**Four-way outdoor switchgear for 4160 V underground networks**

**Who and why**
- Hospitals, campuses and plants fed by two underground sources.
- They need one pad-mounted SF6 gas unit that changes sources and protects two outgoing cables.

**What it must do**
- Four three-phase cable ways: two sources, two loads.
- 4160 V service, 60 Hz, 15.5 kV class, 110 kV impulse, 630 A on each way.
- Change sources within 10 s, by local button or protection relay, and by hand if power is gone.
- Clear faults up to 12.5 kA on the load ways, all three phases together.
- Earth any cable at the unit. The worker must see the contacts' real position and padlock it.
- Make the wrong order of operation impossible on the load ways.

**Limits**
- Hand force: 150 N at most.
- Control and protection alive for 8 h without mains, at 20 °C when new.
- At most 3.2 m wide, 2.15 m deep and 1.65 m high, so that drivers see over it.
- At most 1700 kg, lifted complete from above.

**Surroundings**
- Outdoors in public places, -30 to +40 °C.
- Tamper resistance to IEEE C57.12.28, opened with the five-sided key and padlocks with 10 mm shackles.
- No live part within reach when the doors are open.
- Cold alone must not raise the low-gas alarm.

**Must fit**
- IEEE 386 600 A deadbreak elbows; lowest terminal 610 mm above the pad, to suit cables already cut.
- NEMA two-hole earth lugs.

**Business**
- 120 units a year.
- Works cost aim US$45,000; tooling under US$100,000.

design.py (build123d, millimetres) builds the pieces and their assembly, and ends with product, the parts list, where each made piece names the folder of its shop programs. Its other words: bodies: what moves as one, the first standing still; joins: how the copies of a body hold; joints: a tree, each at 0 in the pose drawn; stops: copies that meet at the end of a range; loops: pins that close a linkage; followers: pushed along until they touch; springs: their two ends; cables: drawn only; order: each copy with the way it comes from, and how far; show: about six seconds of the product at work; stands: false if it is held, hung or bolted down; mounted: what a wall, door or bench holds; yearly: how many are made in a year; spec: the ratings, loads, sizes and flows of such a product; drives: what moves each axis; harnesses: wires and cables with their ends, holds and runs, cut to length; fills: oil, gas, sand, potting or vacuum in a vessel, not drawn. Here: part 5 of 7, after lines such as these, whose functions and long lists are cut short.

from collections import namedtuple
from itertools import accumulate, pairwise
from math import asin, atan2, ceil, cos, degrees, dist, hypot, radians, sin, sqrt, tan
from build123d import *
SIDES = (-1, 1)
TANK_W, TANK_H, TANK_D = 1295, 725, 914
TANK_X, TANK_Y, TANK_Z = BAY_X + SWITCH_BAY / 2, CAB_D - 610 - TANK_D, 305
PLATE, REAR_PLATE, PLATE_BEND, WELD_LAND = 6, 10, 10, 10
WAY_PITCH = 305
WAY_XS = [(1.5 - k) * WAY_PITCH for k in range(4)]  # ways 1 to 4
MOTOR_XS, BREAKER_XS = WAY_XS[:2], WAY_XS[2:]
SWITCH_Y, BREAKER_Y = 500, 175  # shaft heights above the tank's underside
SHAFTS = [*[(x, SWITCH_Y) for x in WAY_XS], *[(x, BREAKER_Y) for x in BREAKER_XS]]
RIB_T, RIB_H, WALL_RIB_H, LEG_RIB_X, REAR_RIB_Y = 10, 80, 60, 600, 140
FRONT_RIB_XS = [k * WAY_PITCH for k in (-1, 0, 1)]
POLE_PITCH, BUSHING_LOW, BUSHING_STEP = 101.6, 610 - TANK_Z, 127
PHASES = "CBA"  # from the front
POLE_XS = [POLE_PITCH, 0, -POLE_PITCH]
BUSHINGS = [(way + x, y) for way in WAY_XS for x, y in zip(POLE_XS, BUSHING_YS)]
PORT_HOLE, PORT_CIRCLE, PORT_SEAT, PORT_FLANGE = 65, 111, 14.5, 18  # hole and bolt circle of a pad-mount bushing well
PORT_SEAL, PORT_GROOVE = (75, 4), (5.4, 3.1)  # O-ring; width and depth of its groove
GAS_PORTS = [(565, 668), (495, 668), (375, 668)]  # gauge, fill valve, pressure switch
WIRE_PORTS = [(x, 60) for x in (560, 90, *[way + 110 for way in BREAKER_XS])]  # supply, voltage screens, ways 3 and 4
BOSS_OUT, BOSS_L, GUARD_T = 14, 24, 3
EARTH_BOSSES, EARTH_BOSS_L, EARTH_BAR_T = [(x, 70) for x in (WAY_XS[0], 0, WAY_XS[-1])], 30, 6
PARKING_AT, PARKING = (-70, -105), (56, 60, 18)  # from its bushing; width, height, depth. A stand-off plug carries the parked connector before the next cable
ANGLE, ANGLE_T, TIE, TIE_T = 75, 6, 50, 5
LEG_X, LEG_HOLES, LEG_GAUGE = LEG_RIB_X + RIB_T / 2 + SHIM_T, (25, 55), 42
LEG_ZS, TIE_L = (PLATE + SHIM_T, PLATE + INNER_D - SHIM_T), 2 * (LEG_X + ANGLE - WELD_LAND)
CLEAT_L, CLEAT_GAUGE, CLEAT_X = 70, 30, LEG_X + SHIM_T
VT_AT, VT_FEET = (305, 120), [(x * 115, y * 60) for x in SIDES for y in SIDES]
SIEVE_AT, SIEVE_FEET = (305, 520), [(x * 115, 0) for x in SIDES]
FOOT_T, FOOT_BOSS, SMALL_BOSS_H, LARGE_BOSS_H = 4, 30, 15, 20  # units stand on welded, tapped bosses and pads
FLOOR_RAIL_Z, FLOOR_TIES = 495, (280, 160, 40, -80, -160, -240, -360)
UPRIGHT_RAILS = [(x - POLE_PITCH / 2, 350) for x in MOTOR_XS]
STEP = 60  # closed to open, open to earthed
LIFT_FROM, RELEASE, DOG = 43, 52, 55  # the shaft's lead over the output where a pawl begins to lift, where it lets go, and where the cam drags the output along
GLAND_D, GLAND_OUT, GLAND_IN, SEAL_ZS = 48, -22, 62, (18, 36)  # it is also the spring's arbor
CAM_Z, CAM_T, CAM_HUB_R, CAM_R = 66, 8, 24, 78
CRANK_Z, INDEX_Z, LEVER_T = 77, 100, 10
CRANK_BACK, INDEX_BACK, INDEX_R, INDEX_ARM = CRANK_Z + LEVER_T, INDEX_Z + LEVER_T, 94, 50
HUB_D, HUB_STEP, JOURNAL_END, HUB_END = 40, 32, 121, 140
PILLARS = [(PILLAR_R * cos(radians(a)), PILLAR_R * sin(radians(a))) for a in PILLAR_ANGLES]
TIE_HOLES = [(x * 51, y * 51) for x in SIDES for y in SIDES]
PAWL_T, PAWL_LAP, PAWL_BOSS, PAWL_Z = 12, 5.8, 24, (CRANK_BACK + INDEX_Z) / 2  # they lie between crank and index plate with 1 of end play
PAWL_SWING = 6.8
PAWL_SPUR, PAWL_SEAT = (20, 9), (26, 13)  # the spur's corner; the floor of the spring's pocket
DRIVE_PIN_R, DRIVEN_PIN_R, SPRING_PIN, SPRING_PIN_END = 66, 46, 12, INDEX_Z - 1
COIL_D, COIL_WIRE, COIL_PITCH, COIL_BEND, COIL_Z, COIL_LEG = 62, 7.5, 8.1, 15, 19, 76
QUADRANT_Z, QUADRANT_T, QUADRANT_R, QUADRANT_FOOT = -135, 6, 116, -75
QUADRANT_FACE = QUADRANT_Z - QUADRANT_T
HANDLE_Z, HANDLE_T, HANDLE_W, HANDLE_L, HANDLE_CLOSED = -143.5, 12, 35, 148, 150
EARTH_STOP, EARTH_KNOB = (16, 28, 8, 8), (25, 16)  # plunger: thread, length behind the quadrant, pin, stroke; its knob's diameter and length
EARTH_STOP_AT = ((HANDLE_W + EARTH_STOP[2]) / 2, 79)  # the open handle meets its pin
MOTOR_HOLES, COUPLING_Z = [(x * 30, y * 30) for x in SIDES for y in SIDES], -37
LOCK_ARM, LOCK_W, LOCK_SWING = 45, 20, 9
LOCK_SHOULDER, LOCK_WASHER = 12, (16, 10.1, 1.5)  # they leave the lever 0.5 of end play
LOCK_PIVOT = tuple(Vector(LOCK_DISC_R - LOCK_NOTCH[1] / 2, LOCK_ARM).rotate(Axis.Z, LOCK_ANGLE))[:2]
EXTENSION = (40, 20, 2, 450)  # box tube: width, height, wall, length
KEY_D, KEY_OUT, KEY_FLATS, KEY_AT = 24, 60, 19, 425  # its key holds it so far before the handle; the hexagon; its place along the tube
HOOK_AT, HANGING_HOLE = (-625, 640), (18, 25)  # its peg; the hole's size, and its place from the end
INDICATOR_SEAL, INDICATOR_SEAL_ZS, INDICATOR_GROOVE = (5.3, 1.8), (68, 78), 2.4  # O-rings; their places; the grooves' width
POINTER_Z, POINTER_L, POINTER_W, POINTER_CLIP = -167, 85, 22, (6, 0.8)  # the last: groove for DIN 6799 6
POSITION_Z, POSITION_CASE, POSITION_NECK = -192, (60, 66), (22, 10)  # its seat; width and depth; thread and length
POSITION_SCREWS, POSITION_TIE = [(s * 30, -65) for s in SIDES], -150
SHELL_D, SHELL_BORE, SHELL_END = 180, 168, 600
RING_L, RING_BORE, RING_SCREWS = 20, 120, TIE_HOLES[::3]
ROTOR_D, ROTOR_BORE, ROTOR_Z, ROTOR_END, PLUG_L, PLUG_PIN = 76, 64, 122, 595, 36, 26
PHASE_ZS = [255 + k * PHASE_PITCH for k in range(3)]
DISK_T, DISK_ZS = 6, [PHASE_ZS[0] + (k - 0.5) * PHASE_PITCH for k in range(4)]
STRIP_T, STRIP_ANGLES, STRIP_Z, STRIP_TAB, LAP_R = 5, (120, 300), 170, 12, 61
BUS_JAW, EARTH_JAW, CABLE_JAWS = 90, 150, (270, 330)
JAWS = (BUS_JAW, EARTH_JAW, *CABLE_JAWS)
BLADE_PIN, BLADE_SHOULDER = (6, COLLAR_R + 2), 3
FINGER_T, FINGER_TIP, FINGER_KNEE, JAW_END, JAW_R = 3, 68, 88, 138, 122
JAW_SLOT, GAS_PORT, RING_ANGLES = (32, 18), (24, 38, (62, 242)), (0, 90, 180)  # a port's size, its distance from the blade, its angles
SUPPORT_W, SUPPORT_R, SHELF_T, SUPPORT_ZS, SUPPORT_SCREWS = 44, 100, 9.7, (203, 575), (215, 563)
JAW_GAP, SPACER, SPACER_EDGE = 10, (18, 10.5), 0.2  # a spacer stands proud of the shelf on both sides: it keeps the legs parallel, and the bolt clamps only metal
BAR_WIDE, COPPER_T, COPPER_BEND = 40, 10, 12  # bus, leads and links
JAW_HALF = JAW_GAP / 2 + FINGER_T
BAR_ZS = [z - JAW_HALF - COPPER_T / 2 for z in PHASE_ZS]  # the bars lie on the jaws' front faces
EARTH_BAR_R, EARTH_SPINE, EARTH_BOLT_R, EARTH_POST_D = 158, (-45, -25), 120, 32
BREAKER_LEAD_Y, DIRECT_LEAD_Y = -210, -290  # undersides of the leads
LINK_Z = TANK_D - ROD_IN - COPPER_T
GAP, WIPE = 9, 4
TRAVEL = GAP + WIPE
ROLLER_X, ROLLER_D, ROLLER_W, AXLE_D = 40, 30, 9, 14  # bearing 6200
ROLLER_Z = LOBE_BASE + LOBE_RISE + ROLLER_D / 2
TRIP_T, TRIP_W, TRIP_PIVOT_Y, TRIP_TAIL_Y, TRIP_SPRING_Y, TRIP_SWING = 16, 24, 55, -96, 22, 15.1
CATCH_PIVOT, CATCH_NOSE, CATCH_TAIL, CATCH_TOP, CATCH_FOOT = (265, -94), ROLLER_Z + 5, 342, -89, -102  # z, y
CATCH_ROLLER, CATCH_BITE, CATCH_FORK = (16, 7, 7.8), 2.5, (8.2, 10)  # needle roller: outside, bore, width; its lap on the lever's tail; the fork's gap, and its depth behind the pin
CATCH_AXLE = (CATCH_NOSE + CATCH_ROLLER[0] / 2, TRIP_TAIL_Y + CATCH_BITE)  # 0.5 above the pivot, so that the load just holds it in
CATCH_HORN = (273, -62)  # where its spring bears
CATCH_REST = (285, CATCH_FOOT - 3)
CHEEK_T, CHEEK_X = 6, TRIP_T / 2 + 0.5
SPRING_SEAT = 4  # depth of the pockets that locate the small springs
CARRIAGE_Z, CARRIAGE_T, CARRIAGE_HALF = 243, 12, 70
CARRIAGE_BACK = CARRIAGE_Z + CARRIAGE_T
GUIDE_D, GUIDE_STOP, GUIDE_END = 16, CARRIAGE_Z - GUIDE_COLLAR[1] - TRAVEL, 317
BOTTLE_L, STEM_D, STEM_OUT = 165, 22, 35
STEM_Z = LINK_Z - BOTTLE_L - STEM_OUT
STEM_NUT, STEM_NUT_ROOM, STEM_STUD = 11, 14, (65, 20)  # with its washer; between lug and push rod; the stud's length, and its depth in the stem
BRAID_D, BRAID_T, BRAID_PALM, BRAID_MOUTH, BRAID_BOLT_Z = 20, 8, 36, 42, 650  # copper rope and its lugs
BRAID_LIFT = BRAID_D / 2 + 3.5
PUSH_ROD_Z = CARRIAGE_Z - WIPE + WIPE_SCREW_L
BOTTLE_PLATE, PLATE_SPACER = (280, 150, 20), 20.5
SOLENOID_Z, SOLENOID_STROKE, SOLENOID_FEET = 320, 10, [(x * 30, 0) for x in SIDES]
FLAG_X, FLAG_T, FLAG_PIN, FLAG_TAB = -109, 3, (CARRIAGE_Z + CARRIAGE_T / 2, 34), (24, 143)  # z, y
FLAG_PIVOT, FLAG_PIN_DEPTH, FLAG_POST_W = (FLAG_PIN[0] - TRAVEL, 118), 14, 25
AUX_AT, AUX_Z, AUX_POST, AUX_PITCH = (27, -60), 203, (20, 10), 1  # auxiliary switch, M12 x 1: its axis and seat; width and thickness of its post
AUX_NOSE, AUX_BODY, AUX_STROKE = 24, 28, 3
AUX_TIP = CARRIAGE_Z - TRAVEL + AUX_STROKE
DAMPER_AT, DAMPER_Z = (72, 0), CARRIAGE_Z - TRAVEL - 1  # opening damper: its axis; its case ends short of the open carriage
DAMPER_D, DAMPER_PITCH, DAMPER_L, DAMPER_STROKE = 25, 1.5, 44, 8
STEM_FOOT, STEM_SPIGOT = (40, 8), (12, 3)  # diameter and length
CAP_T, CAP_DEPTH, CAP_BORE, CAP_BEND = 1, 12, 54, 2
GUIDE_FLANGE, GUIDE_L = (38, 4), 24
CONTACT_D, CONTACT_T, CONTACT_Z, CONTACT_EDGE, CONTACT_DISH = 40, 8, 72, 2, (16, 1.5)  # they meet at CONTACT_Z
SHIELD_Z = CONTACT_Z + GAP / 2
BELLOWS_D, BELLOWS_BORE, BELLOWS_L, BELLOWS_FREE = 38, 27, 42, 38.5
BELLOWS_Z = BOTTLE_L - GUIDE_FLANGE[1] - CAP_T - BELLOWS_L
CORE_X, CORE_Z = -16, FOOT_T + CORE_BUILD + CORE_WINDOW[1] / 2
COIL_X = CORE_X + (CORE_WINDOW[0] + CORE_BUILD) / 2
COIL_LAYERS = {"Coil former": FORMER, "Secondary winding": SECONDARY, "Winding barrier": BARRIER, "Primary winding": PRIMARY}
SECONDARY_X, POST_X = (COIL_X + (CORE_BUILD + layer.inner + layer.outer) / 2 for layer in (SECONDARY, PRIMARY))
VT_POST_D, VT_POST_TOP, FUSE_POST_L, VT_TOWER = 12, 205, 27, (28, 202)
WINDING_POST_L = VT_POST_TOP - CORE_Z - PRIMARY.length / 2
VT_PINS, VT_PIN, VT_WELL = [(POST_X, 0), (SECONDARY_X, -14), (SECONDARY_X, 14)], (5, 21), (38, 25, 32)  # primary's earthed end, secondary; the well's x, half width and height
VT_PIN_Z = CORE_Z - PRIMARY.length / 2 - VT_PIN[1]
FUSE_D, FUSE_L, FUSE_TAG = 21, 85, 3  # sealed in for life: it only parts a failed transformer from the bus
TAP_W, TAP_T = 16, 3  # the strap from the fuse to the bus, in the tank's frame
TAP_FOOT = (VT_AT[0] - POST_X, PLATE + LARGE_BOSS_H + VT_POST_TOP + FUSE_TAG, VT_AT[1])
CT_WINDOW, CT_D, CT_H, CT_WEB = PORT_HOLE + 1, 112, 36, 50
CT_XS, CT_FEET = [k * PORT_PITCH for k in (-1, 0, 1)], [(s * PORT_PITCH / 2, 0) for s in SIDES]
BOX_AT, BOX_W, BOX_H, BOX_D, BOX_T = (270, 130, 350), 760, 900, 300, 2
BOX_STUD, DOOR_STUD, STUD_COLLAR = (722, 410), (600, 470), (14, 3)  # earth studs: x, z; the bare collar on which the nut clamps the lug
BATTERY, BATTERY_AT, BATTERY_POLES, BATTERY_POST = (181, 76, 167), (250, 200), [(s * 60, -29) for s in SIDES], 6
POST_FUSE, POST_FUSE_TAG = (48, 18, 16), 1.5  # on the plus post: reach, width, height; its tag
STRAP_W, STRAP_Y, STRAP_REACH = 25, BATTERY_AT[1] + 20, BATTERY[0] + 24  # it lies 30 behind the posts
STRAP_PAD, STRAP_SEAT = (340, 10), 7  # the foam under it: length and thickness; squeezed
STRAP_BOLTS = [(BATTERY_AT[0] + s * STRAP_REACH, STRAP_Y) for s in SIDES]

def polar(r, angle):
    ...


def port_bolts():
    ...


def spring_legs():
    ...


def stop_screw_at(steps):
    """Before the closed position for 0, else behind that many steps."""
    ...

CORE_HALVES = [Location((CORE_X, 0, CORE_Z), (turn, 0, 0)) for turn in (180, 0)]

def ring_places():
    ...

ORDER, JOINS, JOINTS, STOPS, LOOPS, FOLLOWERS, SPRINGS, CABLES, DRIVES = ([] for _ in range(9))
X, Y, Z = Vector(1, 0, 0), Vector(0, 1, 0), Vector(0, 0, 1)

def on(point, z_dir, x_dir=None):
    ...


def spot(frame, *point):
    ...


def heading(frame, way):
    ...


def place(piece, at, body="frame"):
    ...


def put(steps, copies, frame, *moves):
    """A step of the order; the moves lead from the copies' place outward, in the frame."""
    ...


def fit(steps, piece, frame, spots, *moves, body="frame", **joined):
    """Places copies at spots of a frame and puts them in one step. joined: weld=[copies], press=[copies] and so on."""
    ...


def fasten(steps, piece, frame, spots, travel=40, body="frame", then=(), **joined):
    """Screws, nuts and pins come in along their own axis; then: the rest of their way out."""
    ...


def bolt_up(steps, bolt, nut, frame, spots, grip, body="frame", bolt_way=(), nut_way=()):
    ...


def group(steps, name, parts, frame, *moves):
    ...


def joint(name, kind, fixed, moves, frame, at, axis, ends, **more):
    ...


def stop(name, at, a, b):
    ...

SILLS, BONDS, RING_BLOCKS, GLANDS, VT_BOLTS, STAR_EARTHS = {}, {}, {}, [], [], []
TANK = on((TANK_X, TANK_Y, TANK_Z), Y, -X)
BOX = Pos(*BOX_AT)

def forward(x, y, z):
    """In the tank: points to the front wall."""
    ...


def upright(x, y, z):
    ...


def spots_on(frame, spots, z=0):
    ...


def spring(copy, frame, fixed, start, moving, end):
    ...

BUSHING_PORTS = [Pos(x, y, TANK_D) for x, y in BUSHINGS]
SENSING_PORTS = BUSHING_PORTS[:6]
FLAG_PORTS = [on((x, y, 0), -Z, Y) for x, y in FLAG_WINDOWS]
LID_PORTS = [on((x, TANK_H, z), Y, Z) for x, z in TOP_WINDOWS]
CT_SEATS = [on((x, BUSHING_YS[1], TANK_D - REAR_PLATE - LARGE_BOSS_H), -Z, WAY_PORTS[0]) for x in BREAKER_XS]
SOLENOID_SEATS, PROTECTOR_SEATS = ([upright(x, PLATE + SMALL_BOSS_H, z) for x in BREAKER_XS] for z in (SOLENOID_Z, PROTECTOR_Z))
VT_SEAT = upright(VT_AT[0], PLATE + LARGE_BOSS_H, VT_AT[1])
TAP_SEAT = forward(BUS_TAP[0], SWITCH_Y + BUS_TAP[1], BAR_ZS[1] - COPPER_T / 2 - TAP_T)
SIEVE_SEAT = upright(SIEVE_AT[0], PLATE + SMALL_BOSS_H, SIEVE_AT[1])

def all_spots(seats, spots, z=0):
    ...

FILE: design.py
def weld_tank():
    """Gas-tight seams inside and out; the lid comes last."""
    s = ORDER
    trough = fit(s, "Tank trough", TANK, [Pos(0, 0, PLATE)], Y * 100)
    front = fit(s, "Tank front", TANK, [Pos()], -Z * 100, weld=trough)
    rear = fit(s, "Tank rear", TANK, [Pos(0, 0, TANK_D - REAR_PLATE)], Z * 100, weld=trough)
    for piece, xs in (("Tank rib", FRONT_RIB_XS), ("Leg rib", (-LEG_RIB_X, LEG_RIB_X))):
        fit(s, piece, TANK, [on((x, 0, PLATE), X, Z) for x in xs], -Y * 100, weld=trough)
    for side in SIDES:
        fit(s, "Tank rib", TANK, [on((side * TANK_W / 2, TANK_H / 2, PLATE), Y * side, Z)], X * side * 100, weld=trough)
    fasten(s, "Front rib", TANK, [on((x, TANK_H / 2, 0), -Z, Y) for x in FRONT_RIB_XS], weld=front)
    fasten(s, "Rear rib", TANK, [Pos(0, REAR_RIB_Y, TANK_D)], weld=rear)
    fit(s, "Shaft gland", TANK, [Pos(x, y) for x, y in SHAFTS], -Z * 100, weld=front)
    for boss, ports in (("Gas boss", GAS_PORTS), ("Wire boss", WIRE_PORTS)):
        fit(s, boss, TANK, [Pos(x, y, -BOSS_OUT) for x, y in ports], -Z * 50, weld=front)
    fasten(s, "Operator pillar", TANK, all_spots([Pos(x, y) for x, y in SHAFTS], PILLARS, PLATE), 80, weld=front)
    fasten(s, "Earth post", TANK, all_spots([Pos(x, SWITCH_Y) for x in WAY_XS], [polar(EARTH_BOLT_R, EARTH_JAW)], PLATE), 80, weld=front)
    fasten(s, "Quadrant post", TANK, all_spots([forward(x, y, 0) for x, y in SHAFTS], [stop_screw_at(0), stop_screw_at(2)]), weld=front)
    fasten(s, "Flag post", TANK, [Pos(x + FLAG_X, BREAKER_Y) for x in BREAKER_XS], 150, then=[Y * 600], weld=front)
    fit(s, "Gauge guard", TANK, [Pos(*GAS_PORTS[0])], -Z * 100, weld=front)
    fasten(s, "Handle peg", TANK, [forward(*HOOK_AT, 0)], weld=front)
    fasten(s, "Parking stand", TANK, all_spots(BUSHING_PORTS, [PARKING_AT]), weld=rear)
    fasten(s, "Earth boss", TANK, [Pos(x, y, TANK_D) for x, y in EARTH_BOSSES], weld=rear)
    fasten(s, "Bushing plate", TANK, BUSHING_PORTS[1::3], weld=rear)
    fasten(s, "Port seat", TANK, FLAG_PORTS, weld=front)
    fasten(s, "Transformer pad", TANK, [VT_SEAT * Location((x, 0), 90) for x, _ in VT_FEET[::2]], then=[Z * 100, Y * 800], weld=trough)
    fasten(s, "Solenoid pad", TANK, SOLENOID_SEATS + PROTECTOR_SEATS, weld=trough)
    fasten(s, "Sieve pad", TANK, [SIEVE_SEAT], weld=trough)
    fasten(s, "Foot boss M10", TANK, all_spots(CT_SEATS, CT_FEET, -LARGE_BOSS_H), weld=rear)
    fit(s, "Aux post", TANK, [Pos(x + AUX_AT[0], BREAKER_Y + AUX_AT[1], AUX_Z) for x in BREAKER_XS], Y * 50, weld=trough)
    fasten(s, "Floor wire rail", TANK, [on((x + 5, PLATE, FLOOR_RAIL_Z), Y, Z) for x, _ in WIRE_PORTS[1:]], weld=trough)
    fasten(s, "Wall wire rail", TANK, [on((WAY_PITCH, BUSHING_LOW - 100, TANK_D - REAR_PLATE), -Z, X)], weld=rear)
    fasten(s, "Upright wire rail", TANK, [on((x, y, TANK_D - REAR_PLATE), -Z, -Y) for x, y in UPRIGHT_RAILS], weld=rear)


def fit_stand():
    """Welded, hot-dip galvanised, and bolted to the tank's outer ribs."""
    s, legs = [], []
    for side, piece in zip(SIDES, ("Right skid", "Left skid")):
        p, out = [], X * side
        skid = fit(p, piece, TANK, [Pos(side * LEG_X, -TANK_Z, -TANK_Y)], Y * 100)
        legs.append(fit(p, "Leg", TANK, [on((side * LEG_X, -TANK_Z / 2, z), inward.cross(out), inward) for z, inward in zip(LEG_ZS, (Z, -Z))], out * 100, weld=skid))
        group(s, piece.lower(), p, TANK, out * 150)
        if side < 0:
            ties = [fit(s, "Cross tie", TANK, [on((0, -TANK_Z / 2 - CLEAT_GAUGE, z), way.cross(Y), way)], way * 100)[0] for z, way in zip(LEG_ZS, (-Z, Z))]
    JOINS.extend([tie, leg, "weld"] for pair in legs for tie, leg in zip(ties, pair))
    group(ORDER, "stand", s, TANK, -Y * 150)
    for side in SIDES:
        zs = (LEG_ZS[0] + LEG_GAUGE, LEG_ZS[1] - LEG_GAUGE)
        fit(ORDER, "Shim", TANK, [on((side * LEG_X, -LEG_HOLES[1], z), -X * side, Y) for z in zs], -Y * 75, -X * side * 100, -Y * 250)
        fasten(ORDER, "Bolt M10x30", TANK, [on((side * (LEG_X + ANGLE_T), -y, z), X * side) for z in zs for y in LEG_HOLES])


def pawls_of(name):
    """The first is lifted to open, the second to close."""
    return [f"{name} pawl", f"{name} back pawl"]

def fit_operator(name, number, steps):
    """The spring operator inside the tank. The shaft winds the spring until the cam's pin lifts a pawl; the output then snaps after it, to the next tooth."""
    frame, gland, switch = TANK * Pos(*SHAFTS[number]), [f"Shaft gland-{number + 1}"], number < len(WAY_XS)
    output, (pawl_body, back_body), (seat_x, seat_y) = f"{name} output", pawls_of(name), PAWL_SEAT
    for z in SEAL_ZS:
        fit(ORDER, "Shaft seal", frame, [Pos(0, 0, z)], -Z * 60)
    for at in (forward(0, 0, GLAND_OUT), Pos(0, 0, GLAND_IN)):
        fasten(ORDER, "Shaft bush", frame, [at], 150, press=gland)
    fit(ORDER, "Switch shaft" if switch else "Operating shaft", frame, [Pos()], Z * 320, body=name)
    coil = fit(ORDER, "Operator spring", frame, [Pos(0, 0, COIL_Z)], Z * 150, body=name)
    s = []
    cam = fit(s, "Release cam", frame, [Pos(0, 0, CAM_Z)], Z * 50, body=name)
    fasten(s, "Dowel 12x90", frame, [forward(-DRIVE_PIN_R, 0, SPRING_PIN_END)], body=name, press=cam)
    group(ORDER, f"{name} cam", s, frame, Z * 150)
    s = []
    hub = fit(s, "Output hub", frame, [Pos()], Z * 50, body=output)
    crank = fit(s, "Output crank", frame, [Pos(0, 0, CRANK_Z)], Z * 70, body=output, weld=hub)
    pin = fasten(s, "Dowel 12x90", frame, [forward(-DRIVEN_PIN_R, 0, SPRING_PIN_END)], body=output, press=crank)
    if switch:
        bench = []
        fit(bench, "Indicator rod", frame, [Rot(0, 0, HANDLE_CLOSED)], Z * 50, body=output, press=hub)
        for z in INDICATOR_SEAL_ZS:
            fit(bench, "Indicator seal", frame, [Pos(0, 0, z)], Z * 45, body=output)
        group(s, f"{name} indicator", bench, frame, -Z * 100)
    group(ORDER, output, s, frame, Z * 320)
    s = []
    back_pawl = fit(s, "Pawl", frame, [Location((0, 0, PAWL_Z), 180)], Z * 50, body=back_body)
    pawl_spring = fasten(s, "Pawl spring", frame, [upright(-seat_x, -seat_y, PAWL_Z)], body=output)
    pawl = fit(s, "Pawl", frame, [forward(0, 0, PAWL_Z)], Y * 50, body=pawl_body)
    group(ORDER, f"{name} pawls", s, frame, Z * 70)
    s = []
    ring = fit(s, "Stop ring", frame, [Pos(0, 0, PAWL_Z - PAWL_T / 2)], Z * 50)
    fasten(s, "Buffer", frame, spots_on(Pos(), PILLARS, CRANK_BACK), glue=ring)
    group(ORDER, f"{name} stop ring", s, frame, Z * 70)
    s = []
    plate = fit(s, "Index plate", frame, [Pos(0, 0, INDEX_Z)], Z * 50)
    fasten(s, "Shaft bush", frame, [forward(0, 0, INDEX_Z)], press=plate)
    group(ORDER, f"{name} index", s, frame, Z * 60)
    fasten(ORDER, "Bolt M10x30", frame, spots_on(Pos(), PILLARS, INDEX_BACK), 70)
    lifted = dict.fromkeys(pawls_of(name), PAWL_SWING)
    if name in INTERLOCKED:
        lifted = {**dict.fromkeys(pawls_of(INTERLOCKED[name]), PAWL_SWING), INTERLOCKED[name]: STEP, **lifted}
    elif switch:
        lifted = {f"{name} earth stop": EARTH_STOP[3], **lifted}
    joint(name, "hinge", "frame", name, frame, (0, 0, GLAND_IN - 5), -Z, [0, steps * STEP], after=lifted, holds_by=[pawl[0], ring[0]])
    joint(f"{name} lag", "hinge", name, output, frame, (0, 0, CRANK_Z), -Z, [-DOG, (steps - 1) * DOG], after={**lifted, name: STEP})
    for side, body, copy in zip(SIDES, pawls_of(name), pawl + back_pawl):
        joint(body, "hinge", output, body, frame, (-DRIVEN_PIN_R, 0, PAWL_Z + side * PAWL_T / 4), Z * side, [0, PAWL_SWING])
        stop(body, 0, copy, ring[0])
    for side in SIDES[:steps]:
        stop(f"{name} lag", side * DOG, pin[0], cam[0])
    (y0, z0), (y1, z1) = spring_legs()
    spring(coil[0], frame, name, (-COIL_LEG, y1, COIL_Z + z1), output, (-COIL_LEG, y0, COIL_Z + z0))
    spring(pawl_spring[0], frame, back_body, (-seat_x, -seat_y, PAWL_Z), pawl_body, (-seat_x, seat_y, PAWL_Z))


def fit_position_switch(name, frame):
    """Three changeover contacts, for closed, open and earthed. The indicator rod turns it, so it reports where the blades are, whatever the handle shows."""
    s, seat = [], forward(0, 0, POSITION_Z)
    fit(s, "Position bracket", frame, [Pos()], -Z * 50)
    put(s, [place("Position switch case", frame * seat), place("Position switch shaft", frame * Rot(0, 0, HANDLE_CLOSED + 180) * seat, f"{name} output")], frame, -Z * 40)
    fasten(s, "Panel nut", frame, [Pos(0, 0, POSITION_Z + GUARD_T)])
    group(ORDER, f"{name} position switch", s, frame, -Z * 60)
    fasten(ORDER, "Cap screw M6x10", frame, [forward(x, y, QUADRANT_FACE - GUARD_T) for x, y in POSITION_SCREWS])


def fit_earth_stop(steps, name, frame):
    """It stops hand and motor at open. Its knob is pulled to let the handle pass, to earth or back; its spring returns it."""
    body, at = f"{name} earth stop", (*EARTH_STOP_AT, QUADRANT_Z)
    pair = [place("Earth stop case", frame * Pos(*at)), place("Earth stop pin", frame * Pos(*at), body)]
    put(steps, pair, frame, Z * 40)
    joint(body, "slide", "frame", body, frame, at, Z, [0, EARTH_STOP[3]], holds_by=pair)


def fit_handle(name, number, steps, motor=False):
    frame, face = TANK * Pos(*SHAFTS[number]), QUADRANT_FACE
    if motor:
        at = frame * Pos(0, 0, QUADRANT_Z)
        pair = [place("Gear motor case", at), place("Gear motor sleeve", at, name)]
        put(ORDER, pair, frame, -Z * 160)
        for side in SIDES:
            fasten(ORDER, "Coupling screw", frame, [on((0, side * 17.5, COUPLING_Z), Y * side, X)], 60, name, [-X * 30, -Z * 200])
        DRIVES.append({"joint": name, "by": pair, "rated": 60, "peak": 84, "speed": 18, "brake": False})
    bench = []
    fit(bench, "Quadrant", frame, [Pos(0, 0, QUADRANT_Z)], -Z * 60)
    if motor:
        fit_earth_stop(bench, name, frame)
        group(ORDER, f"{name} quadrant", bench, frame, -Z * 60)
    else:
        ORDER.extend(bench)
    screws = fasten(ORDER, "Cap screw M10x20", frame, [forward(*stop_screw_at(k), face) for k in (0, *range(steps, 3))])
    if motor:
        fasten(ORDER, "Countersunk screw M8x20", frame, [forward(x, y, face) for x, y in MOTOR_HOLES])
    handle = fit(ORDER, "Switch handle", frame, [Location((0, 0, HANDLE_Z), HANDLE_CLOSED)], -Z * 40, body=name)
    if number < len(WAY_XS):
        pointer = Location((0, 0, POINTER_Z - GUARD_T), HANDLE_CLOSED)
        fasten(ORDER, "Shaft nut", frame, [forward(0, 0, HANDLE_Z - HANDLE_T)], body=name)
        fit(ORDER, "Pointer", frame, [pointer], -Z * 30, body=f"{name} output")
        fit(ORDER, "Pointer clip", frame * pointer, [on((0, 0, 0), -Z, X)], -X * 20, -Z * 30, body=f"{name} output", snap=[f"Indicator rod-{number + 1}"])
    else:
        fasten(ORDER, "Bolt M10x20", frame, [forward(0, 0, HANDLE_Z - HANDLE_T)], body=name)
    if motor:
        fit_position_switch(name, frame)
    for screw, end in zip(screws, (0, steps * STEP)):
        stop(name, end, handle[0], screw)
    return handle[0]


def fit_interlock(name, number, switch_handle, interrupter_handle):
    frame, face, body = TANK * Pos(*SHAFTS[number]), QUADRANT_FACE, f"{name} interlock"
    fasten(ORDER, "Shim washer", frame, [forward(*LOCK_PIVOT, face)])
    lever = fit(ORDER, "Interlock lever", frame, [Pos(0, 0, face - LOCK_WASHER[2] - 0.1)], -Z * 40, body=body)
    fasten(ORDER, "Shoulder screw 10x12", frame, [forward(*LOCK_PIVOT, face)])
    joint(body, "hinge", "frame", body, frame, (*LOCK_PIVOT, face - LEVER_T / 2), Z, [0, LOCK_SWING + 1])
    FOLLOWERS.append({"joint": body, "between": [lever[0], interrupter_handle], "toward": -1})
    stop(body, 0, lever[0], switch_handle)


def lead_lug(x):
    return on((x, BREAKER_LEAD_Y, BRAID_BOLT_Z), -Y, -X)


def fit_bottle(pole, frame):
    """Stacked with its filler rings, then brazed and sealed in one heating under vacuum. The guide is bonded in afterwards."""
    s, sealed, cap_z = [], [], BOTTLE_L - GUIDE_FLANGE[1]
    fixed_stem = fit(s, "Fixed stem", frame, [Pos()], Z * 50)
    cap = fit(s, "End cap", frame, [Pos(0, 0, STEM_FOOT[1])], Z * 80, braze=fixed_stem)
    fixed = fit(s, "Fixed contact", frame, [on((0, 0, CONTACT_Z), -Z, X)], Z * 30, braze=fixed_stem)
    moving = fit(s, "Moving contact", frame, [Pos(0, 0, CONTACT_Z)], Z * 30, body=pole)
    stem = fit(s, "Moving stem", frame, [Pos()], Z * 30, body=pole, braze=moving)
    cup = fit(s, "Bellows shield", frame, [Pos(0, 0, BELLOWS_Z - CAP_T)], Z * 100, body=pole, braze=stem)
    bellows = fit(s, "Bellows", frame, [Pos(0, 0, BELLOWS_Z)], Z * 100)
    shield = fit(s, "Vapour shield", frame, [Pos(0, 0, SHIELD_Z)], Z * 180)
    envelope = fit(s, "Envelope", frame, [Pos()], Z * 200, braze=cap + shield)
    cap = fit(s, "End cap", frame, [on((0, 0, cap_z), -Z, X)], Z * 70, braze=envelope + bellows)
    group(sealed, f"{pole} brazing", s, frame, Z * 50)
    fit(sealed, "Stem guide", frame, [Pos(0, 0, BOTTLE_L)], Z * 70, glue=cap)
    group(ORDER, f"{pole} bottle", sealed, frame, -Z * 50)
    spring(bellows[0], frame, "frame", (0, 0, BELLOWS_Z + BELLOWS_L), pole, (0, 0, BELLOWS_Z))
    stop(pole, 0, moving[0], fixed[0])
    JOINS.append([stem[0], stem[0].replace("Moving stem", "Stem stud"), "glue"])  # threadlocker, besides the stem nut


def fit_interrupter(name, number, solenoid_seat, protector_seat):
    """A face cam drives the carriage shut through the trip lever; unlatched, the lever gives way and the springs open the bottles."""
    frame, output = TANK * Pos(*SHAFTS[number]), f"{name} output"
    carriage, lever, latch, plunger, flag, aux, damper = (f"{name} {part}" for part in ("carriage", "trip lever", "trip latch", "solenoid", "flag", "aux", "damper"))
    poles = [f"{name} pole {phase}" for phase in PHASES]
    aux_switch = [place("Aux switch case", frame * Pos(*AUX_AT, AUX_Z)), place("Aux switch plunger", frame * forward(*AUX_AT, AUX_TIP), aux)]
    put(ORDER, aux_switch, frame, -Z * 35)
    put(ORDER, [place("Thrust bearing seat", frame * Pos(0, 0, INDEX_BACK)), place("Thrust bearing race", frame * Pos(0, 0, INDEX_BACK + 3.5), output)], frame, Z * 50)
    cam = fit(ORDER, "Face cam", frame, [Pos()], Z * 40, body=output)
    fasten(ORDER, "Bolt M10x20", frame, [Pos(0, 0, HUB_END)], body=output)
    fasten(ORDER, "Damper post", frame, [Pos(*DAMPER_AT)], 140, glue=[f"Index plate-{number + 1}"])
    dashpot = [place("Damper case", frame * Pos(*DAMPER_AT, DAMPER_Z)), place("Damper rod", frame * forward(*DAMPER_AT, DAMPER_Z + DAMPER_STROKE), damper)]
    put(ORDER, dashpot, frame, Z * 40)
    fasten(ORDER, "Damper nut", frame, [Pos(*DAMPER_AT, GUIDE_STOP)])
    pillars = fasten(ORDER, "Guide pillar", frame, spots_on(Pos(), TIE_HOLES), 140)

    s, across = [], CHEEK_X + CHEEK_T - 0.5
    plate = fit(s, "Carriage", frame, [Pos(0, 0, CARRIAGE_Z)], Z * 50, body=carriage)
    cheeks = fit(s, "Cheek", frame, [Pos(x * (CHEEK_X + CHEEK_T / 2)) for x in SIDES], -Z * 50, body=carriage, weld=plate)
    bushes = fasten(s, "Guide bush", frame, [forward(x, y, CARRIAGE_Z) for x, y in TIE_HOLES], body=carriage, press=plate)
    flag_pin = fasten(s, "Dowel 6x50", frame, [on((10 - CARRIAGE_HALF, FLAG_PIN[1], FLAG_PIN[0]), -X)], body=carriage, press=plate)
    for x, pole in zip(POLE_XS, poles):
        screw = fasten(s, "Shoulder screw 10x60", frame, [forward(x, 0, PUSH_ROD_Z)], 160, pole)
        coil = fasten(s, "Contact spring", frame, [Pos(x, 0, CARRIAGE_BACK)], 70, carriage)
        rod = fasten(s, "Push rod", frame, [Pos(x, 0, PUSH_ROD_Z)], body=pole)
        fasten(s, "Stem stud", frame, [Pos(x, 0, STEM_Z + STEM_STUD[1])], body=pole, glue=rod)
        fit(s, "Stem nut", frame, [forward(x, 0, STEM_Z - BRAID_T)], Z * 45, body=pole)  # it is tightened last, against a spanner on the stem's flats
        spring(coil[0], frame, carriage, (x, 0, CARRIAGE_BACK), pole, (x, 0, PUSH_ROD_Z))
        FOLLOWERS.append({"joint": pole, "between": [screw[0], plate[0]], "toward": -1})
    latch_spring = fasten(s, "Latch spring", frame, [Pos(0, CATCH_HORN[1], CARRIAGE_BACK - SPRING_SEAT)], body=carriage)
    bench = []
    catch = fit(bench, "Trip latch", frame, [Pos()], -Y * 50, body=latch)
    fit(bench, "Latch roller", frame, [on((-CATCH_ROLLER[2] / 2, CATCH_AXLE[1], CATCH_AXLE[0]), X)], -Z * 30, body=latch)
    fasten(bench, "Dowel 7x16", frame, [on((-TRIP_T / 2, CATCH_AXLE[1], CATCH_AXLE[0]), X)], body=latch, press=catch)
    group(s, latch, bench, frame, Z * (SPRING_SEAT + 1), -Y * 70)
    fasten(s, "Dowel 6x28", frame, [on((-across, CATCH_REST[1], CATCH_REST[0]), X)], body=carriage, press=cheeks)
    fasten(s, "Dowel 8x50", frame, [forward(0, TRIP_SPRING_Y, CARRIAGE_BACK)], body=carriage, press=plate)  # guides the spring
    lever_spring = fit(s, "Lever spring", frame, [Pos(0, TRIP_SPRING_Y, ROLLER_Z + TRIP_W / 2 - SPRING_SEAT)], -Z * 100, body=carriage)
    arm = fit(s, "Trip lever", frame, [Pos()], -Z * 50, body=lever)
    fasten(s, "Dowel 10x28", frame, [on((-across, y, z), X) for z, y in ((ROLLER_Z, TRIP_PIVOT_Y), CATCH_PIVOT)], body=carriage, press=cheeks)
    axle = fasten(s, "Roller axle", frame, [on((0, 0, ROLLER_Z), X)], 70, lever, press=arm)
    rollers = [fasten(s, "Cam roller", frame, [on((x * (ROLLER_X - ROLLER_W / 2), 0, ROLLER_Z), X * x)], body=lever, press=axle)[0] for x in SIDES]
    for x in SIDES:
        fasten(s, "Roller circlip", frame, [on((x * (ROLLER_X + ROLLER_W / 2), 0, ROLLER_Z), X * x)], 10, lever, snap=axle)
    group(ORDER, carriage, s, frame, Z * 200)

    pair = [place("Trip solenoid case", TANK * solenoid_seat), place("Trip solenoid plunger", TANK * solenoid_seat * Pos(0, 0, 20), plunger)]
    put(ORDER, pair, frame, Z * 400)
    fit(ORDER, "Cap screw M6x16", TANK, spots_on(solenoid_seat, SOLENOID_FEET, FOOT_T), Y * 20, Z * 400)
    fit(ORDER, "CT protector", TANK, [protector_seat], Z * 260)
    STAR_EARTHS.append(fit(ORDER, "Cap screw M6x16", TANK, spots_on(protector_seat, SOLENOID_FEET, FOOT_T), Y * 20, Z * 260)[1])
    for coil, (x, y) in zip(fasten(ORDER, "Opening spring", frame, spots_on(Pos(), TIE_HOLES, CARRIAGE_BACK), 100), TIE_HOLES):
        spring(coil, frame, "frame", (x, y, GUIDE_END), carriage, (x, y, CARRIAGE_BACK))
    for y in SIDES:
        fasten(ORDER, "Tie rod", frame, [Pos(u, v, GUIDE_END) for u, v in TIE_HOLES if v * y > 0], 30)
    for x, pole in zip(POLE_XS, poles):
        lugs = (pole, forward(x, 0, STEM_Z)), ("frame", Pos(0, SWITCH_Y - BREAKER_Y) * lead_lug(x))
        fit(ORDER, "Braid lug", frame, [lugs[0][1]], Z * 60, body=pole)
        CABLES.append({"d": BRAID_D, "finish": "copper", "through": [[body, spot(frame * lug, 0, BRAID_MOUTH, BRAID_LIFT), heading(frame * lug, Y * way)] for (body, lug), way in zip(lugs, (1, -1))]})
        fit_bottle(pole, frame * forward(x, 0, LINK_Z))
    for x, phase in zip(POLE_XS, PHASES):
        fit(ORDER, f"Link {phase}", frame, [Pos(x, 0, LINK_Z)], Z * 30)
    s, seat = [], LINK_Z + COPPER_T
    bottle_plate = fit(s, "Bottle plate", frame, [Pos(0, 0, seat)], Z * 30)
    fasten(s, "Plate spacer", frame, [Pos(x, 0, seat) for x in POLE_XS], glue=bottle_plate)
    group(ORDER, f"{name} bottle plate", s, frame, Z * 30)
    fasten(ORDER, "Bolt M10x40", frame, spots_on(Pos(), TIE_HOLES, seat + BOTTLE_PLATE[2]), 45)
    fasten(ORDER, "Contact bolt M10x55", frame, [Pos(x, 0, seat + PLATE_SPACER) for x in POLE_XS], 55)
    crank = fit(ORDER, "Flag", frame, [Pos(FLAG_X + 0.5)], Y * 25, Z * 140, Y * 600, body=flag)
    fasten(ORDER, "Shoulder screw 8x4", frame, [on((FLAG_X, FLAG_PIVOT[1], FLAG_PIVOT[0]), X)])

    joint(carriage, "slide", "frame", carriage, frame, (0, 0, CARRIAGE_Z), -Z, [0, TRAVEL])
    joint(plunger, "slide", "frame", plunger, frame, (0, CATCH_FOOT, SOLENOID_Z), Y, [0, SOLENOID_STROKE])
    joint(latch, "hinge", carriage, latch, frame, (0, CATCH_PIVOT[1], CATCH_PIVOT[0]), -X, [0, 10])
    joint(lever, "hinge", carriage, lever, frame, (0, TRIP_PIVOT_Y, ROLLER_Z), -X, [0, TRIP_SWING], after={plunger: SOLENOID_STROKE})
    joint(flag, "hinge", "frame", flag, frame, (FLAG_X + 2, FLAG_PIVOT[1], FLAG_PIVOT[0]), X, [0, 9])
    joint(aux, "slide", "frame", aux, frame, (*AUX_AT, AUX_Z + AUX_NOSE), -Z, [0, AUX_STROKE + 1])
    joint(damper, "slide", "frame", damper, frame, (*DAMPER_AT, DAMPER_Z), -Z, [0, DAMPER_STROKE])
    for x, pole in zip(POLE_XS, poles):
        joint(pole, "slide", "frame", pole, frame, (x, 0, LINK_Z - BOTTLE_L), -Z, [0, GAP])
    FOLLOWERS.insert(0, {"joint": carriage, "between": [rollers[0], cam[0]], "toward": 1})
    FOLLOWERS.append({"joint": latch, "between": [catch[0], pair[1]], "toward": -1})
    FOLLOWERS.append({"joint": flag, "between": [crank[0], flag_pin[0]], "toward": -1})
    FOLLOWERS.append({"joint": aux, "between": [aux_switch[1], plate[0]], "toward": -1})
    FOLLOWERS.append({"joint": damper, "between": [dashpot[1], plate[0]], "toward": -1})
    DRIVES.append({"joint": plunger, "by": pair, "rated": 100, "peak": 160, "speed": 1000, "brake": False})
    stop(carriage, TRAVEL, bushes[0], pillars[0])
    spring(latch_spring[0], frame, carriage, (0, CATCH_HORN[1], CARRIAGE_BACK - SPRING_SEAT), latch, (0, CATCH_HORN[1], CATCH_HORN[0] + SPRING_SEAT))
    spring(lever_spring[0], frame, carriage, (0, TRIP_SPRING_Y, CARRIAGE_Z + SPRING_SEAT), lever, (0, TRIP_SPRING_Y, ROLLER_Z + TRIP_W / 2 - SPRING_SEAT))


def jaw(angle, z=0):
    return Location((0, 0, z), angle - BUS_JAW)


def on_shell(angle, r, z):
    return on((*polar(r, angle), z), polar(1, angle))


def bolt_jaws(steps, frame, angles):
    for a in angles:
        aside = [Vector(polar(60, a + 90))] if a == EARTH_JAW else []
        bolt_up(steps, "Contact bolt M10x40", "Nut M10", frame, [forward(*polar(JAW_R, a), z - COPPER_T / 2) for z in BAR_ZS], COPPER_T + 2 * JAW_HALF, "frame", aside, aside)


def fit_switch(number):
    """The rotary puffer module is built on the bench, lowered in and slid onto its hub."""
    name, direct = OPERATORS[number][0], WAY_XS[number] in MOTOR_XS
    frame, rotor_body, s = TANK * Pos(*SHAFTS[number]), f"{name} output", []
    fit(ORDER, "Shell ring", frame, [Pos(0, 0, INDEX_BACK)], Z * 50)
    fasten(ORDER, "Cap screw M10x30", frame, spots_on(Pos(), RING_SCREWS, INDEX_BACK + RING_L))
    rotor = fit(s, "Rotor", frame, [Pos()], Z * 50, body=rotor_body)
    plug = fit(s, "Rotor plug", frame, [Pos(0, 0, ROTOR_Z)], -Z * 50, body=rotor_body, glue=rotor)
    fasten(s, "Dowel 8x75", frame, [on((-37.5, 0, ROTOR_Z + PLUG_PIN), X)], 80, rotor_body, press=plug)
    for z in DISK_ZS:
        fit(s, "Barrier disk", frame, [Location((0, 0, z), STRIP_ANGLES[0])], Z * (SHELL_END + 20 - z))
    for z in PHASE_ZS:
        blade = fit(s, "Blade", frame, [Pos(0, 0, z)], -Y * 180, body=rotor_body)
        fit(s, "Impeller", frame, [Pos(0, 0, z)], Y * 80, body=rotor_body)
        fasten(s, "Dowel 4x16", frame, [Pos(*BLADE_PIN, z - 8)], 30, rotor_body, press=blade)
    strips = [fit(s, "Stator strip", frame, [Location((0, 0, 0), a)], Vector(polar(70, a)))[0] for a in STRIP_ANGLES]
    fit(s, "Switch shell", frame, [Pos()], -Z * 520, glue=strips)
    for a in JAWS:
        support = fit(s, "Contact support", frame, [jaw(a)], Vector(polar(40, a)))
        fasten(s, "Nylon screw M6x16", frame, [on_shell(a, SUPPORT_R, z) for z in SUPPORT_SCREWS])
        spacers = fit(s, "Jaw spacer", frame, [Pos(*polar(JAW_R, a), z - JAW_GAP / 2) for z in PHASE_ZS], Z * 15, Vector(polar(40, a)), glue=support)
        jaws = fit(s, "Contact jaw", frame, [jaw(a, z) for z in PHASE_ZS], Vector(polar(80, a)), snap=support)  # its fingers spring over shelf and spacer
        JOINS.extend([*pair, "snap"] for pair in zip(jaws, spacers))
    fit_leads = [place(f"{'Direct' if direct else 'Bottle'} lead {phase}", frame) for phase in PHASES]
    put(s, fit_leads, frame, Vector(polar(80, sum(CABLE_JAWS) / 2)))
    fit(s, "Earth bar", frame, [jaw(EARTH_JAW)], Vector(polar(70, EARTH_JAW)))
    bolt_jaws(s, frame, (EARTH_JAW, *CABLE_JAWS))
    group(ORDER, f"{name} module", s, frame, Z * 34, Y * 800)
    for a in RING_ANGLES:
        fasten(ORDER, "Bolt M6x16", frame, [on_shell(a, SHELL_D / 2, INDEX_BACK + RING_L / 2)], 75 if a else 40)
    fasten(ORDER, "Contact bolt M12x35", frame, [Pos(*polar(EARTH_BOLT_R, EARTH_JAW), INDEX_BACK + COPPER_T)], 36)
    if not direct:
        fit(ORDER, "Braid lug", frame, [lead_lug(x) for x in POLE_XS], -Y * 3, Z * 70)
        bolt_up(ORDER, "Contact bolt M10x35", "Nut M10", frame, [upright(x, BREAKER_LEAD_Y + COPPER_T, BRAID_BOLT_Z) for x in POLE_XS], COPPER_T + BRAID_T, nut_way=[Z * 65])


def fit_ports(piece, ports):
    fasten(ORDER, "Port seal", TANK, [at * Pos(0, 0, PORT_SEAT - PORT_GROOVE[1] / 2) for at in ports])
    if piece == "Bushing":
        for k, at in enumerate(ports, 1):
            s = []
            inserts = fit(s, "Bushing rod", TANK, [at], Z * 50)
            if at in SENSING_PORTS:
                inserts = inserts + fit(s, "Voltage screen", TANK, [at], Z * 200)
            fit(s, "Sensing bushing" if at in SENSING_PORTS else piece, TANK, [at], Z * 300, overmould=inserts)
            group(ORDER, f"bushing {k}", s, TANK, Z * 200)
    else:
        fasten(ORDER, piece, TANK, ports)
    fasten(ORDER, "Bolt M10x30", TANK, all_spots(ports, port_bolts(), PORT_SEAT + PORT_FLANGE))


def fit_voltage_transformer():
    """The windings get their terminals and are nested; the core is closed through them and stands on the earthed base; the resin is cast round all."""
    s, c, coil, ends = [], [], [], []
    pins = [("Solder pin", Pos(*at, VT_PIN_Z), -Z) for at in VT_PINS]
    terminals = {"Primary winding": [("Winding post", Pos(POST_X, 0, VT_POST_TOP - WINDING_POST_L), Z), pins[0]], "Secondary winding": pins[1:]}
    base = fit(s, "Transformer base", TANK, [VT_SEAT], Y * 50)
    frame = TANK * VT_SEAT
    lower = fit(s, "Core half", frame, CORE_HALVES[:1], Z * 50, glue=base)
    for piece in COIL_LAYERS:
        bench = [] if piece in terminals else c
        coil += fit(bench, piece, frame, [Pos(COIL_X, 0, CORE_Z)], Z * 100, glue=coil[-1:])
        if piece in terminals:
            for terminal, at, way in terminals[piece]:
                ends += fit(bench, terminal, frame, [at], way * 30, solder=coil[-1:])
            group(c, piece.lower(), bench, frame, Z * 100)
    group(s, "transformer coil", c, frame, Z * 100)
    upper = fit(s, "Core half", frame, CORE_HALVES[1:], Z * 130, glue=lower)
    ends += fit(s, "Fuse post", frame, [Pos(-POST_X, 0, VT_POST_TOP - FUSE_POST_L)], Z * 30)
    fit(s, "Transformer casting", frame, [Pos()], Z * 250, overmould=base + lower + upper + coil + ends)
    fit(s, "Primary fuse", frame, [Pos(0, 0, VT_POST_TOP)], Z * 30)
    fasten(s, "Bolt M6x16", frame, [Pos(POST_X, 0, VT_POST_TOP + FUSE_TAG)])
    group(ORDER, "voltage transformer", s, TANK, Y * 25, Z * 100, Y * 800)
    return fasten(ORDER, "Bolt M10x20", frame, spots_on(Pos(), VT_FEET, FOOT_T), 280, then=[-Y * 100, Z * 500])


def fit_current_transformers(way, seat):
    s, windings = [], []
    for at in ring_places():
        core = fit(s, "Ring core", TANK * seat, [at], Z * 50)[0]
        windings.append(place("Ring winding", TANK * seat * at))
        s.append({"put": windings[-1:], "in_place": "wound"})
        JOINS.append([windings[-1], core, "glue"])
    casting = place("Ring casting", TANK * seat)
    s.append({"put": [casting], "in_place": "poured"})
    JOINS.extend([casting, winding, "overmould"] for winding in windings)
    RING_BLOCKS[way] = casting, windings
    group(ORDER, f"way {way} current transformers", s, TANK, -Z * 5, Y * 600)
    fasten(ORDER, "Bolt M10x50", TANK, spots_on(seat, CT_FEET, CT_H), 55)


def fill_tank():
    """Everything that works in the gas, then the lid and the fittings."""
    VT_BOLTS.extend(fit_voltage_transformer())
    fit(ORDER, "Molecular sieve", TANK, [SIEVE_SEAT], Y * 800)
    fasten(ORDER, "Cap screw M6x16", TANK, spots_on(SIEVE_SEAT, SIEVE_FEET, FOOT_T), 25)
    for number, (name, steps) in enumerate(OPERATORS):
        fit_operator(name, number, steps)
    for number, seats in enumerate(zip(SOLENOID_SEATS, PROTECTOR_SEATS), len(WAY_XS)):
        fit_interrupter(OPERATORS[number][0], number, *seats)
    fit_switch(1)
    fit(ORDER, "Primary strap", TANK, [Pos()], Y * 25, X * 60, Y * 600)  # it lies between the first two switches
    fasten(ORDER, "Bolt M6x16", TANK, [upright(*TAP_FOOT) * Pos(0, 0, TAP_T)], 20, then=[Z * 25, X * 60, Y * 600])
    for number in (0, 2, 3):
        fit_switch(number)
    fit(ORDER, "Bus bar", TANK, [Pos(0, SWITCH_Y, z) for z in BAR_ZS], Y * 150)
    fasten(ORDER, "Bolt M6x16", TANK, [TAP_SEAT])
    for x in WAY_XS:
        bolt_jaws(ORDER, TANK * Pos(x, SWITCH_Y), [BUS_JAW])
    for way, seat in zip((4, 3), reversed(CT_SEATS)):
        fit_current_transformers(way, seat)
    fit_ports("Bushing", BUSHING_PORTS)
    fasten(ORDER, "Contact bolt M10x35", TANK, [forward(x, y, LINK_Z) for x, y in BUSHINGS])
    fasten(ORDER, "Feedthrough", TANK, [forward(x, y, -BOSS_OUT) for x, y in WIRE_PORTS], 60)
    s = []
    lid = fit(s, "Tank lid", TANK, [Pos(0, TANK_H, 0)], Y * 100, weld=["Tank trough-1", "Tank front-1", "Tank rear-1"])
    fit(s, "Tank rib", TANK, [on((x, TANK_H, PLATE), -X, Z) for x in FRONT_RIB_XS], Y * 100, weld=lid)
    fasten(s, "Port seat", TANK, LID_PORTS, weld=lid)
    group(ORDER, "lid", s, TANK, Y * 200)
    fit_ports("Window", LID_PORTS)
    fit_ports("Window", FLAG_PORTS)
    for piece, (x, y) in zip(("Gas gauge", "Fill valve", "Pressure switch"), GAS_PORTS):
        fasten(ORDER, piece, TANK, [forward(x, y, -BOSS_OUT)], 80)
    fasten(ORDER, "Earth bus", TANK, [Pos(0, EARTH_BOSSES[0][1], TANK_D + EARTH_BOSS_L)])
    fasten(ORDER, "Earth bolt", TANK, [Pos(x, y, TANK_D + EARTH_BOSS_L + EARTH_BAR_T) for x, y in EARTH_BOSSES])
    handles = {name: fit_handle(name, number, steps, motor=number < len(MOTOR_XS)) for number, (name, steps) in enumerate(OPERATORS)}
    for number, (name, interrupter) in enumerate(INTERLOCKED.items(), len(MOTOR_XS)):
        fit_interlock(name, number, handles[name], handles[interrupter])
    s, hung = [], TANK * on((HOOK_AT[0], HOOK_AT[1] + 22, -WELD_LAND - EXTENSION[1] / 2), -Y, X)
    tube = fit(s, "Handle extension", hung, [Pos()], -Y * 50, rests=["Handle peg-1"])
    fasten(s, "Extension key", hung, [on((0, -EXTENSION[1] / 2 - KEY_OUT, KEY_AT), -Y, Z)], weld=tube)
    group(ORDER, "handle extension", s, TANK, Y * 3, -Z * 200)


def fit_panel_parts(steps, piece, spots, body):
    fasten(steps, piece, BOX, spots, 50, body)
    fasten(steps, "Panel nut", BOX, [at * Location((0, 0, -BOX_T), (180, 0, 0)) for at in spots], 50, body)


def fit_earth_stud(steps, at, sheet, body="frame"):
    fasten(steps, "Stud M6x16", BOX, [at], body=body, weld=sheet)
    fasten(steps, "Nut M6", BOX, [at * Pos(0, 0, STUD_COLLAR[1])], body=body)


def fit_batteries(steps):
    """The strap goes on first; then the fuse and the capped screws."""
    seats, s = [Pos(BATTERY_AT[0] + x * BATTERY[0] / 2, BATTERY_AT[1], 2 * BOX_T) for x in SIDES], []
    for seat in seats:
        fit(steps, "Battery", BOX, [seat], Z * 70, -Y * 400)
    strap = fit(s, "Battery strap", BOX, [Pos(BATTERY_AT[0], STRAP_Y, BOX_T)], Z * 40)
    fit(s, "Strap pad", BOX, [Pos(BATTERY_AT[0], STRAP_Y, 2 * BOX_T + BATTERY[2] + STRAP_SEAT)], -Z * 40, glue=strap)
    group(steps, "battery strap", s, BOX, Z * 40, -Y * 400)
    fasten(steps, "Nut M8", BOX, spots_on(Pos(), STRAP_BOLTS, 2 * BOX_T), 50)
    *posts, plus = all_spots(seats, BATTERY_POLES, BATTERY[2] + BATTERY_POST)
    fasten(steps, "Battery fuse", BOX, [plus], 20)
    fasten(steps, "Terminal screw", BOX, [*posts, plus * Pos(0, 0, POST_FUSE_TAG)], 20)
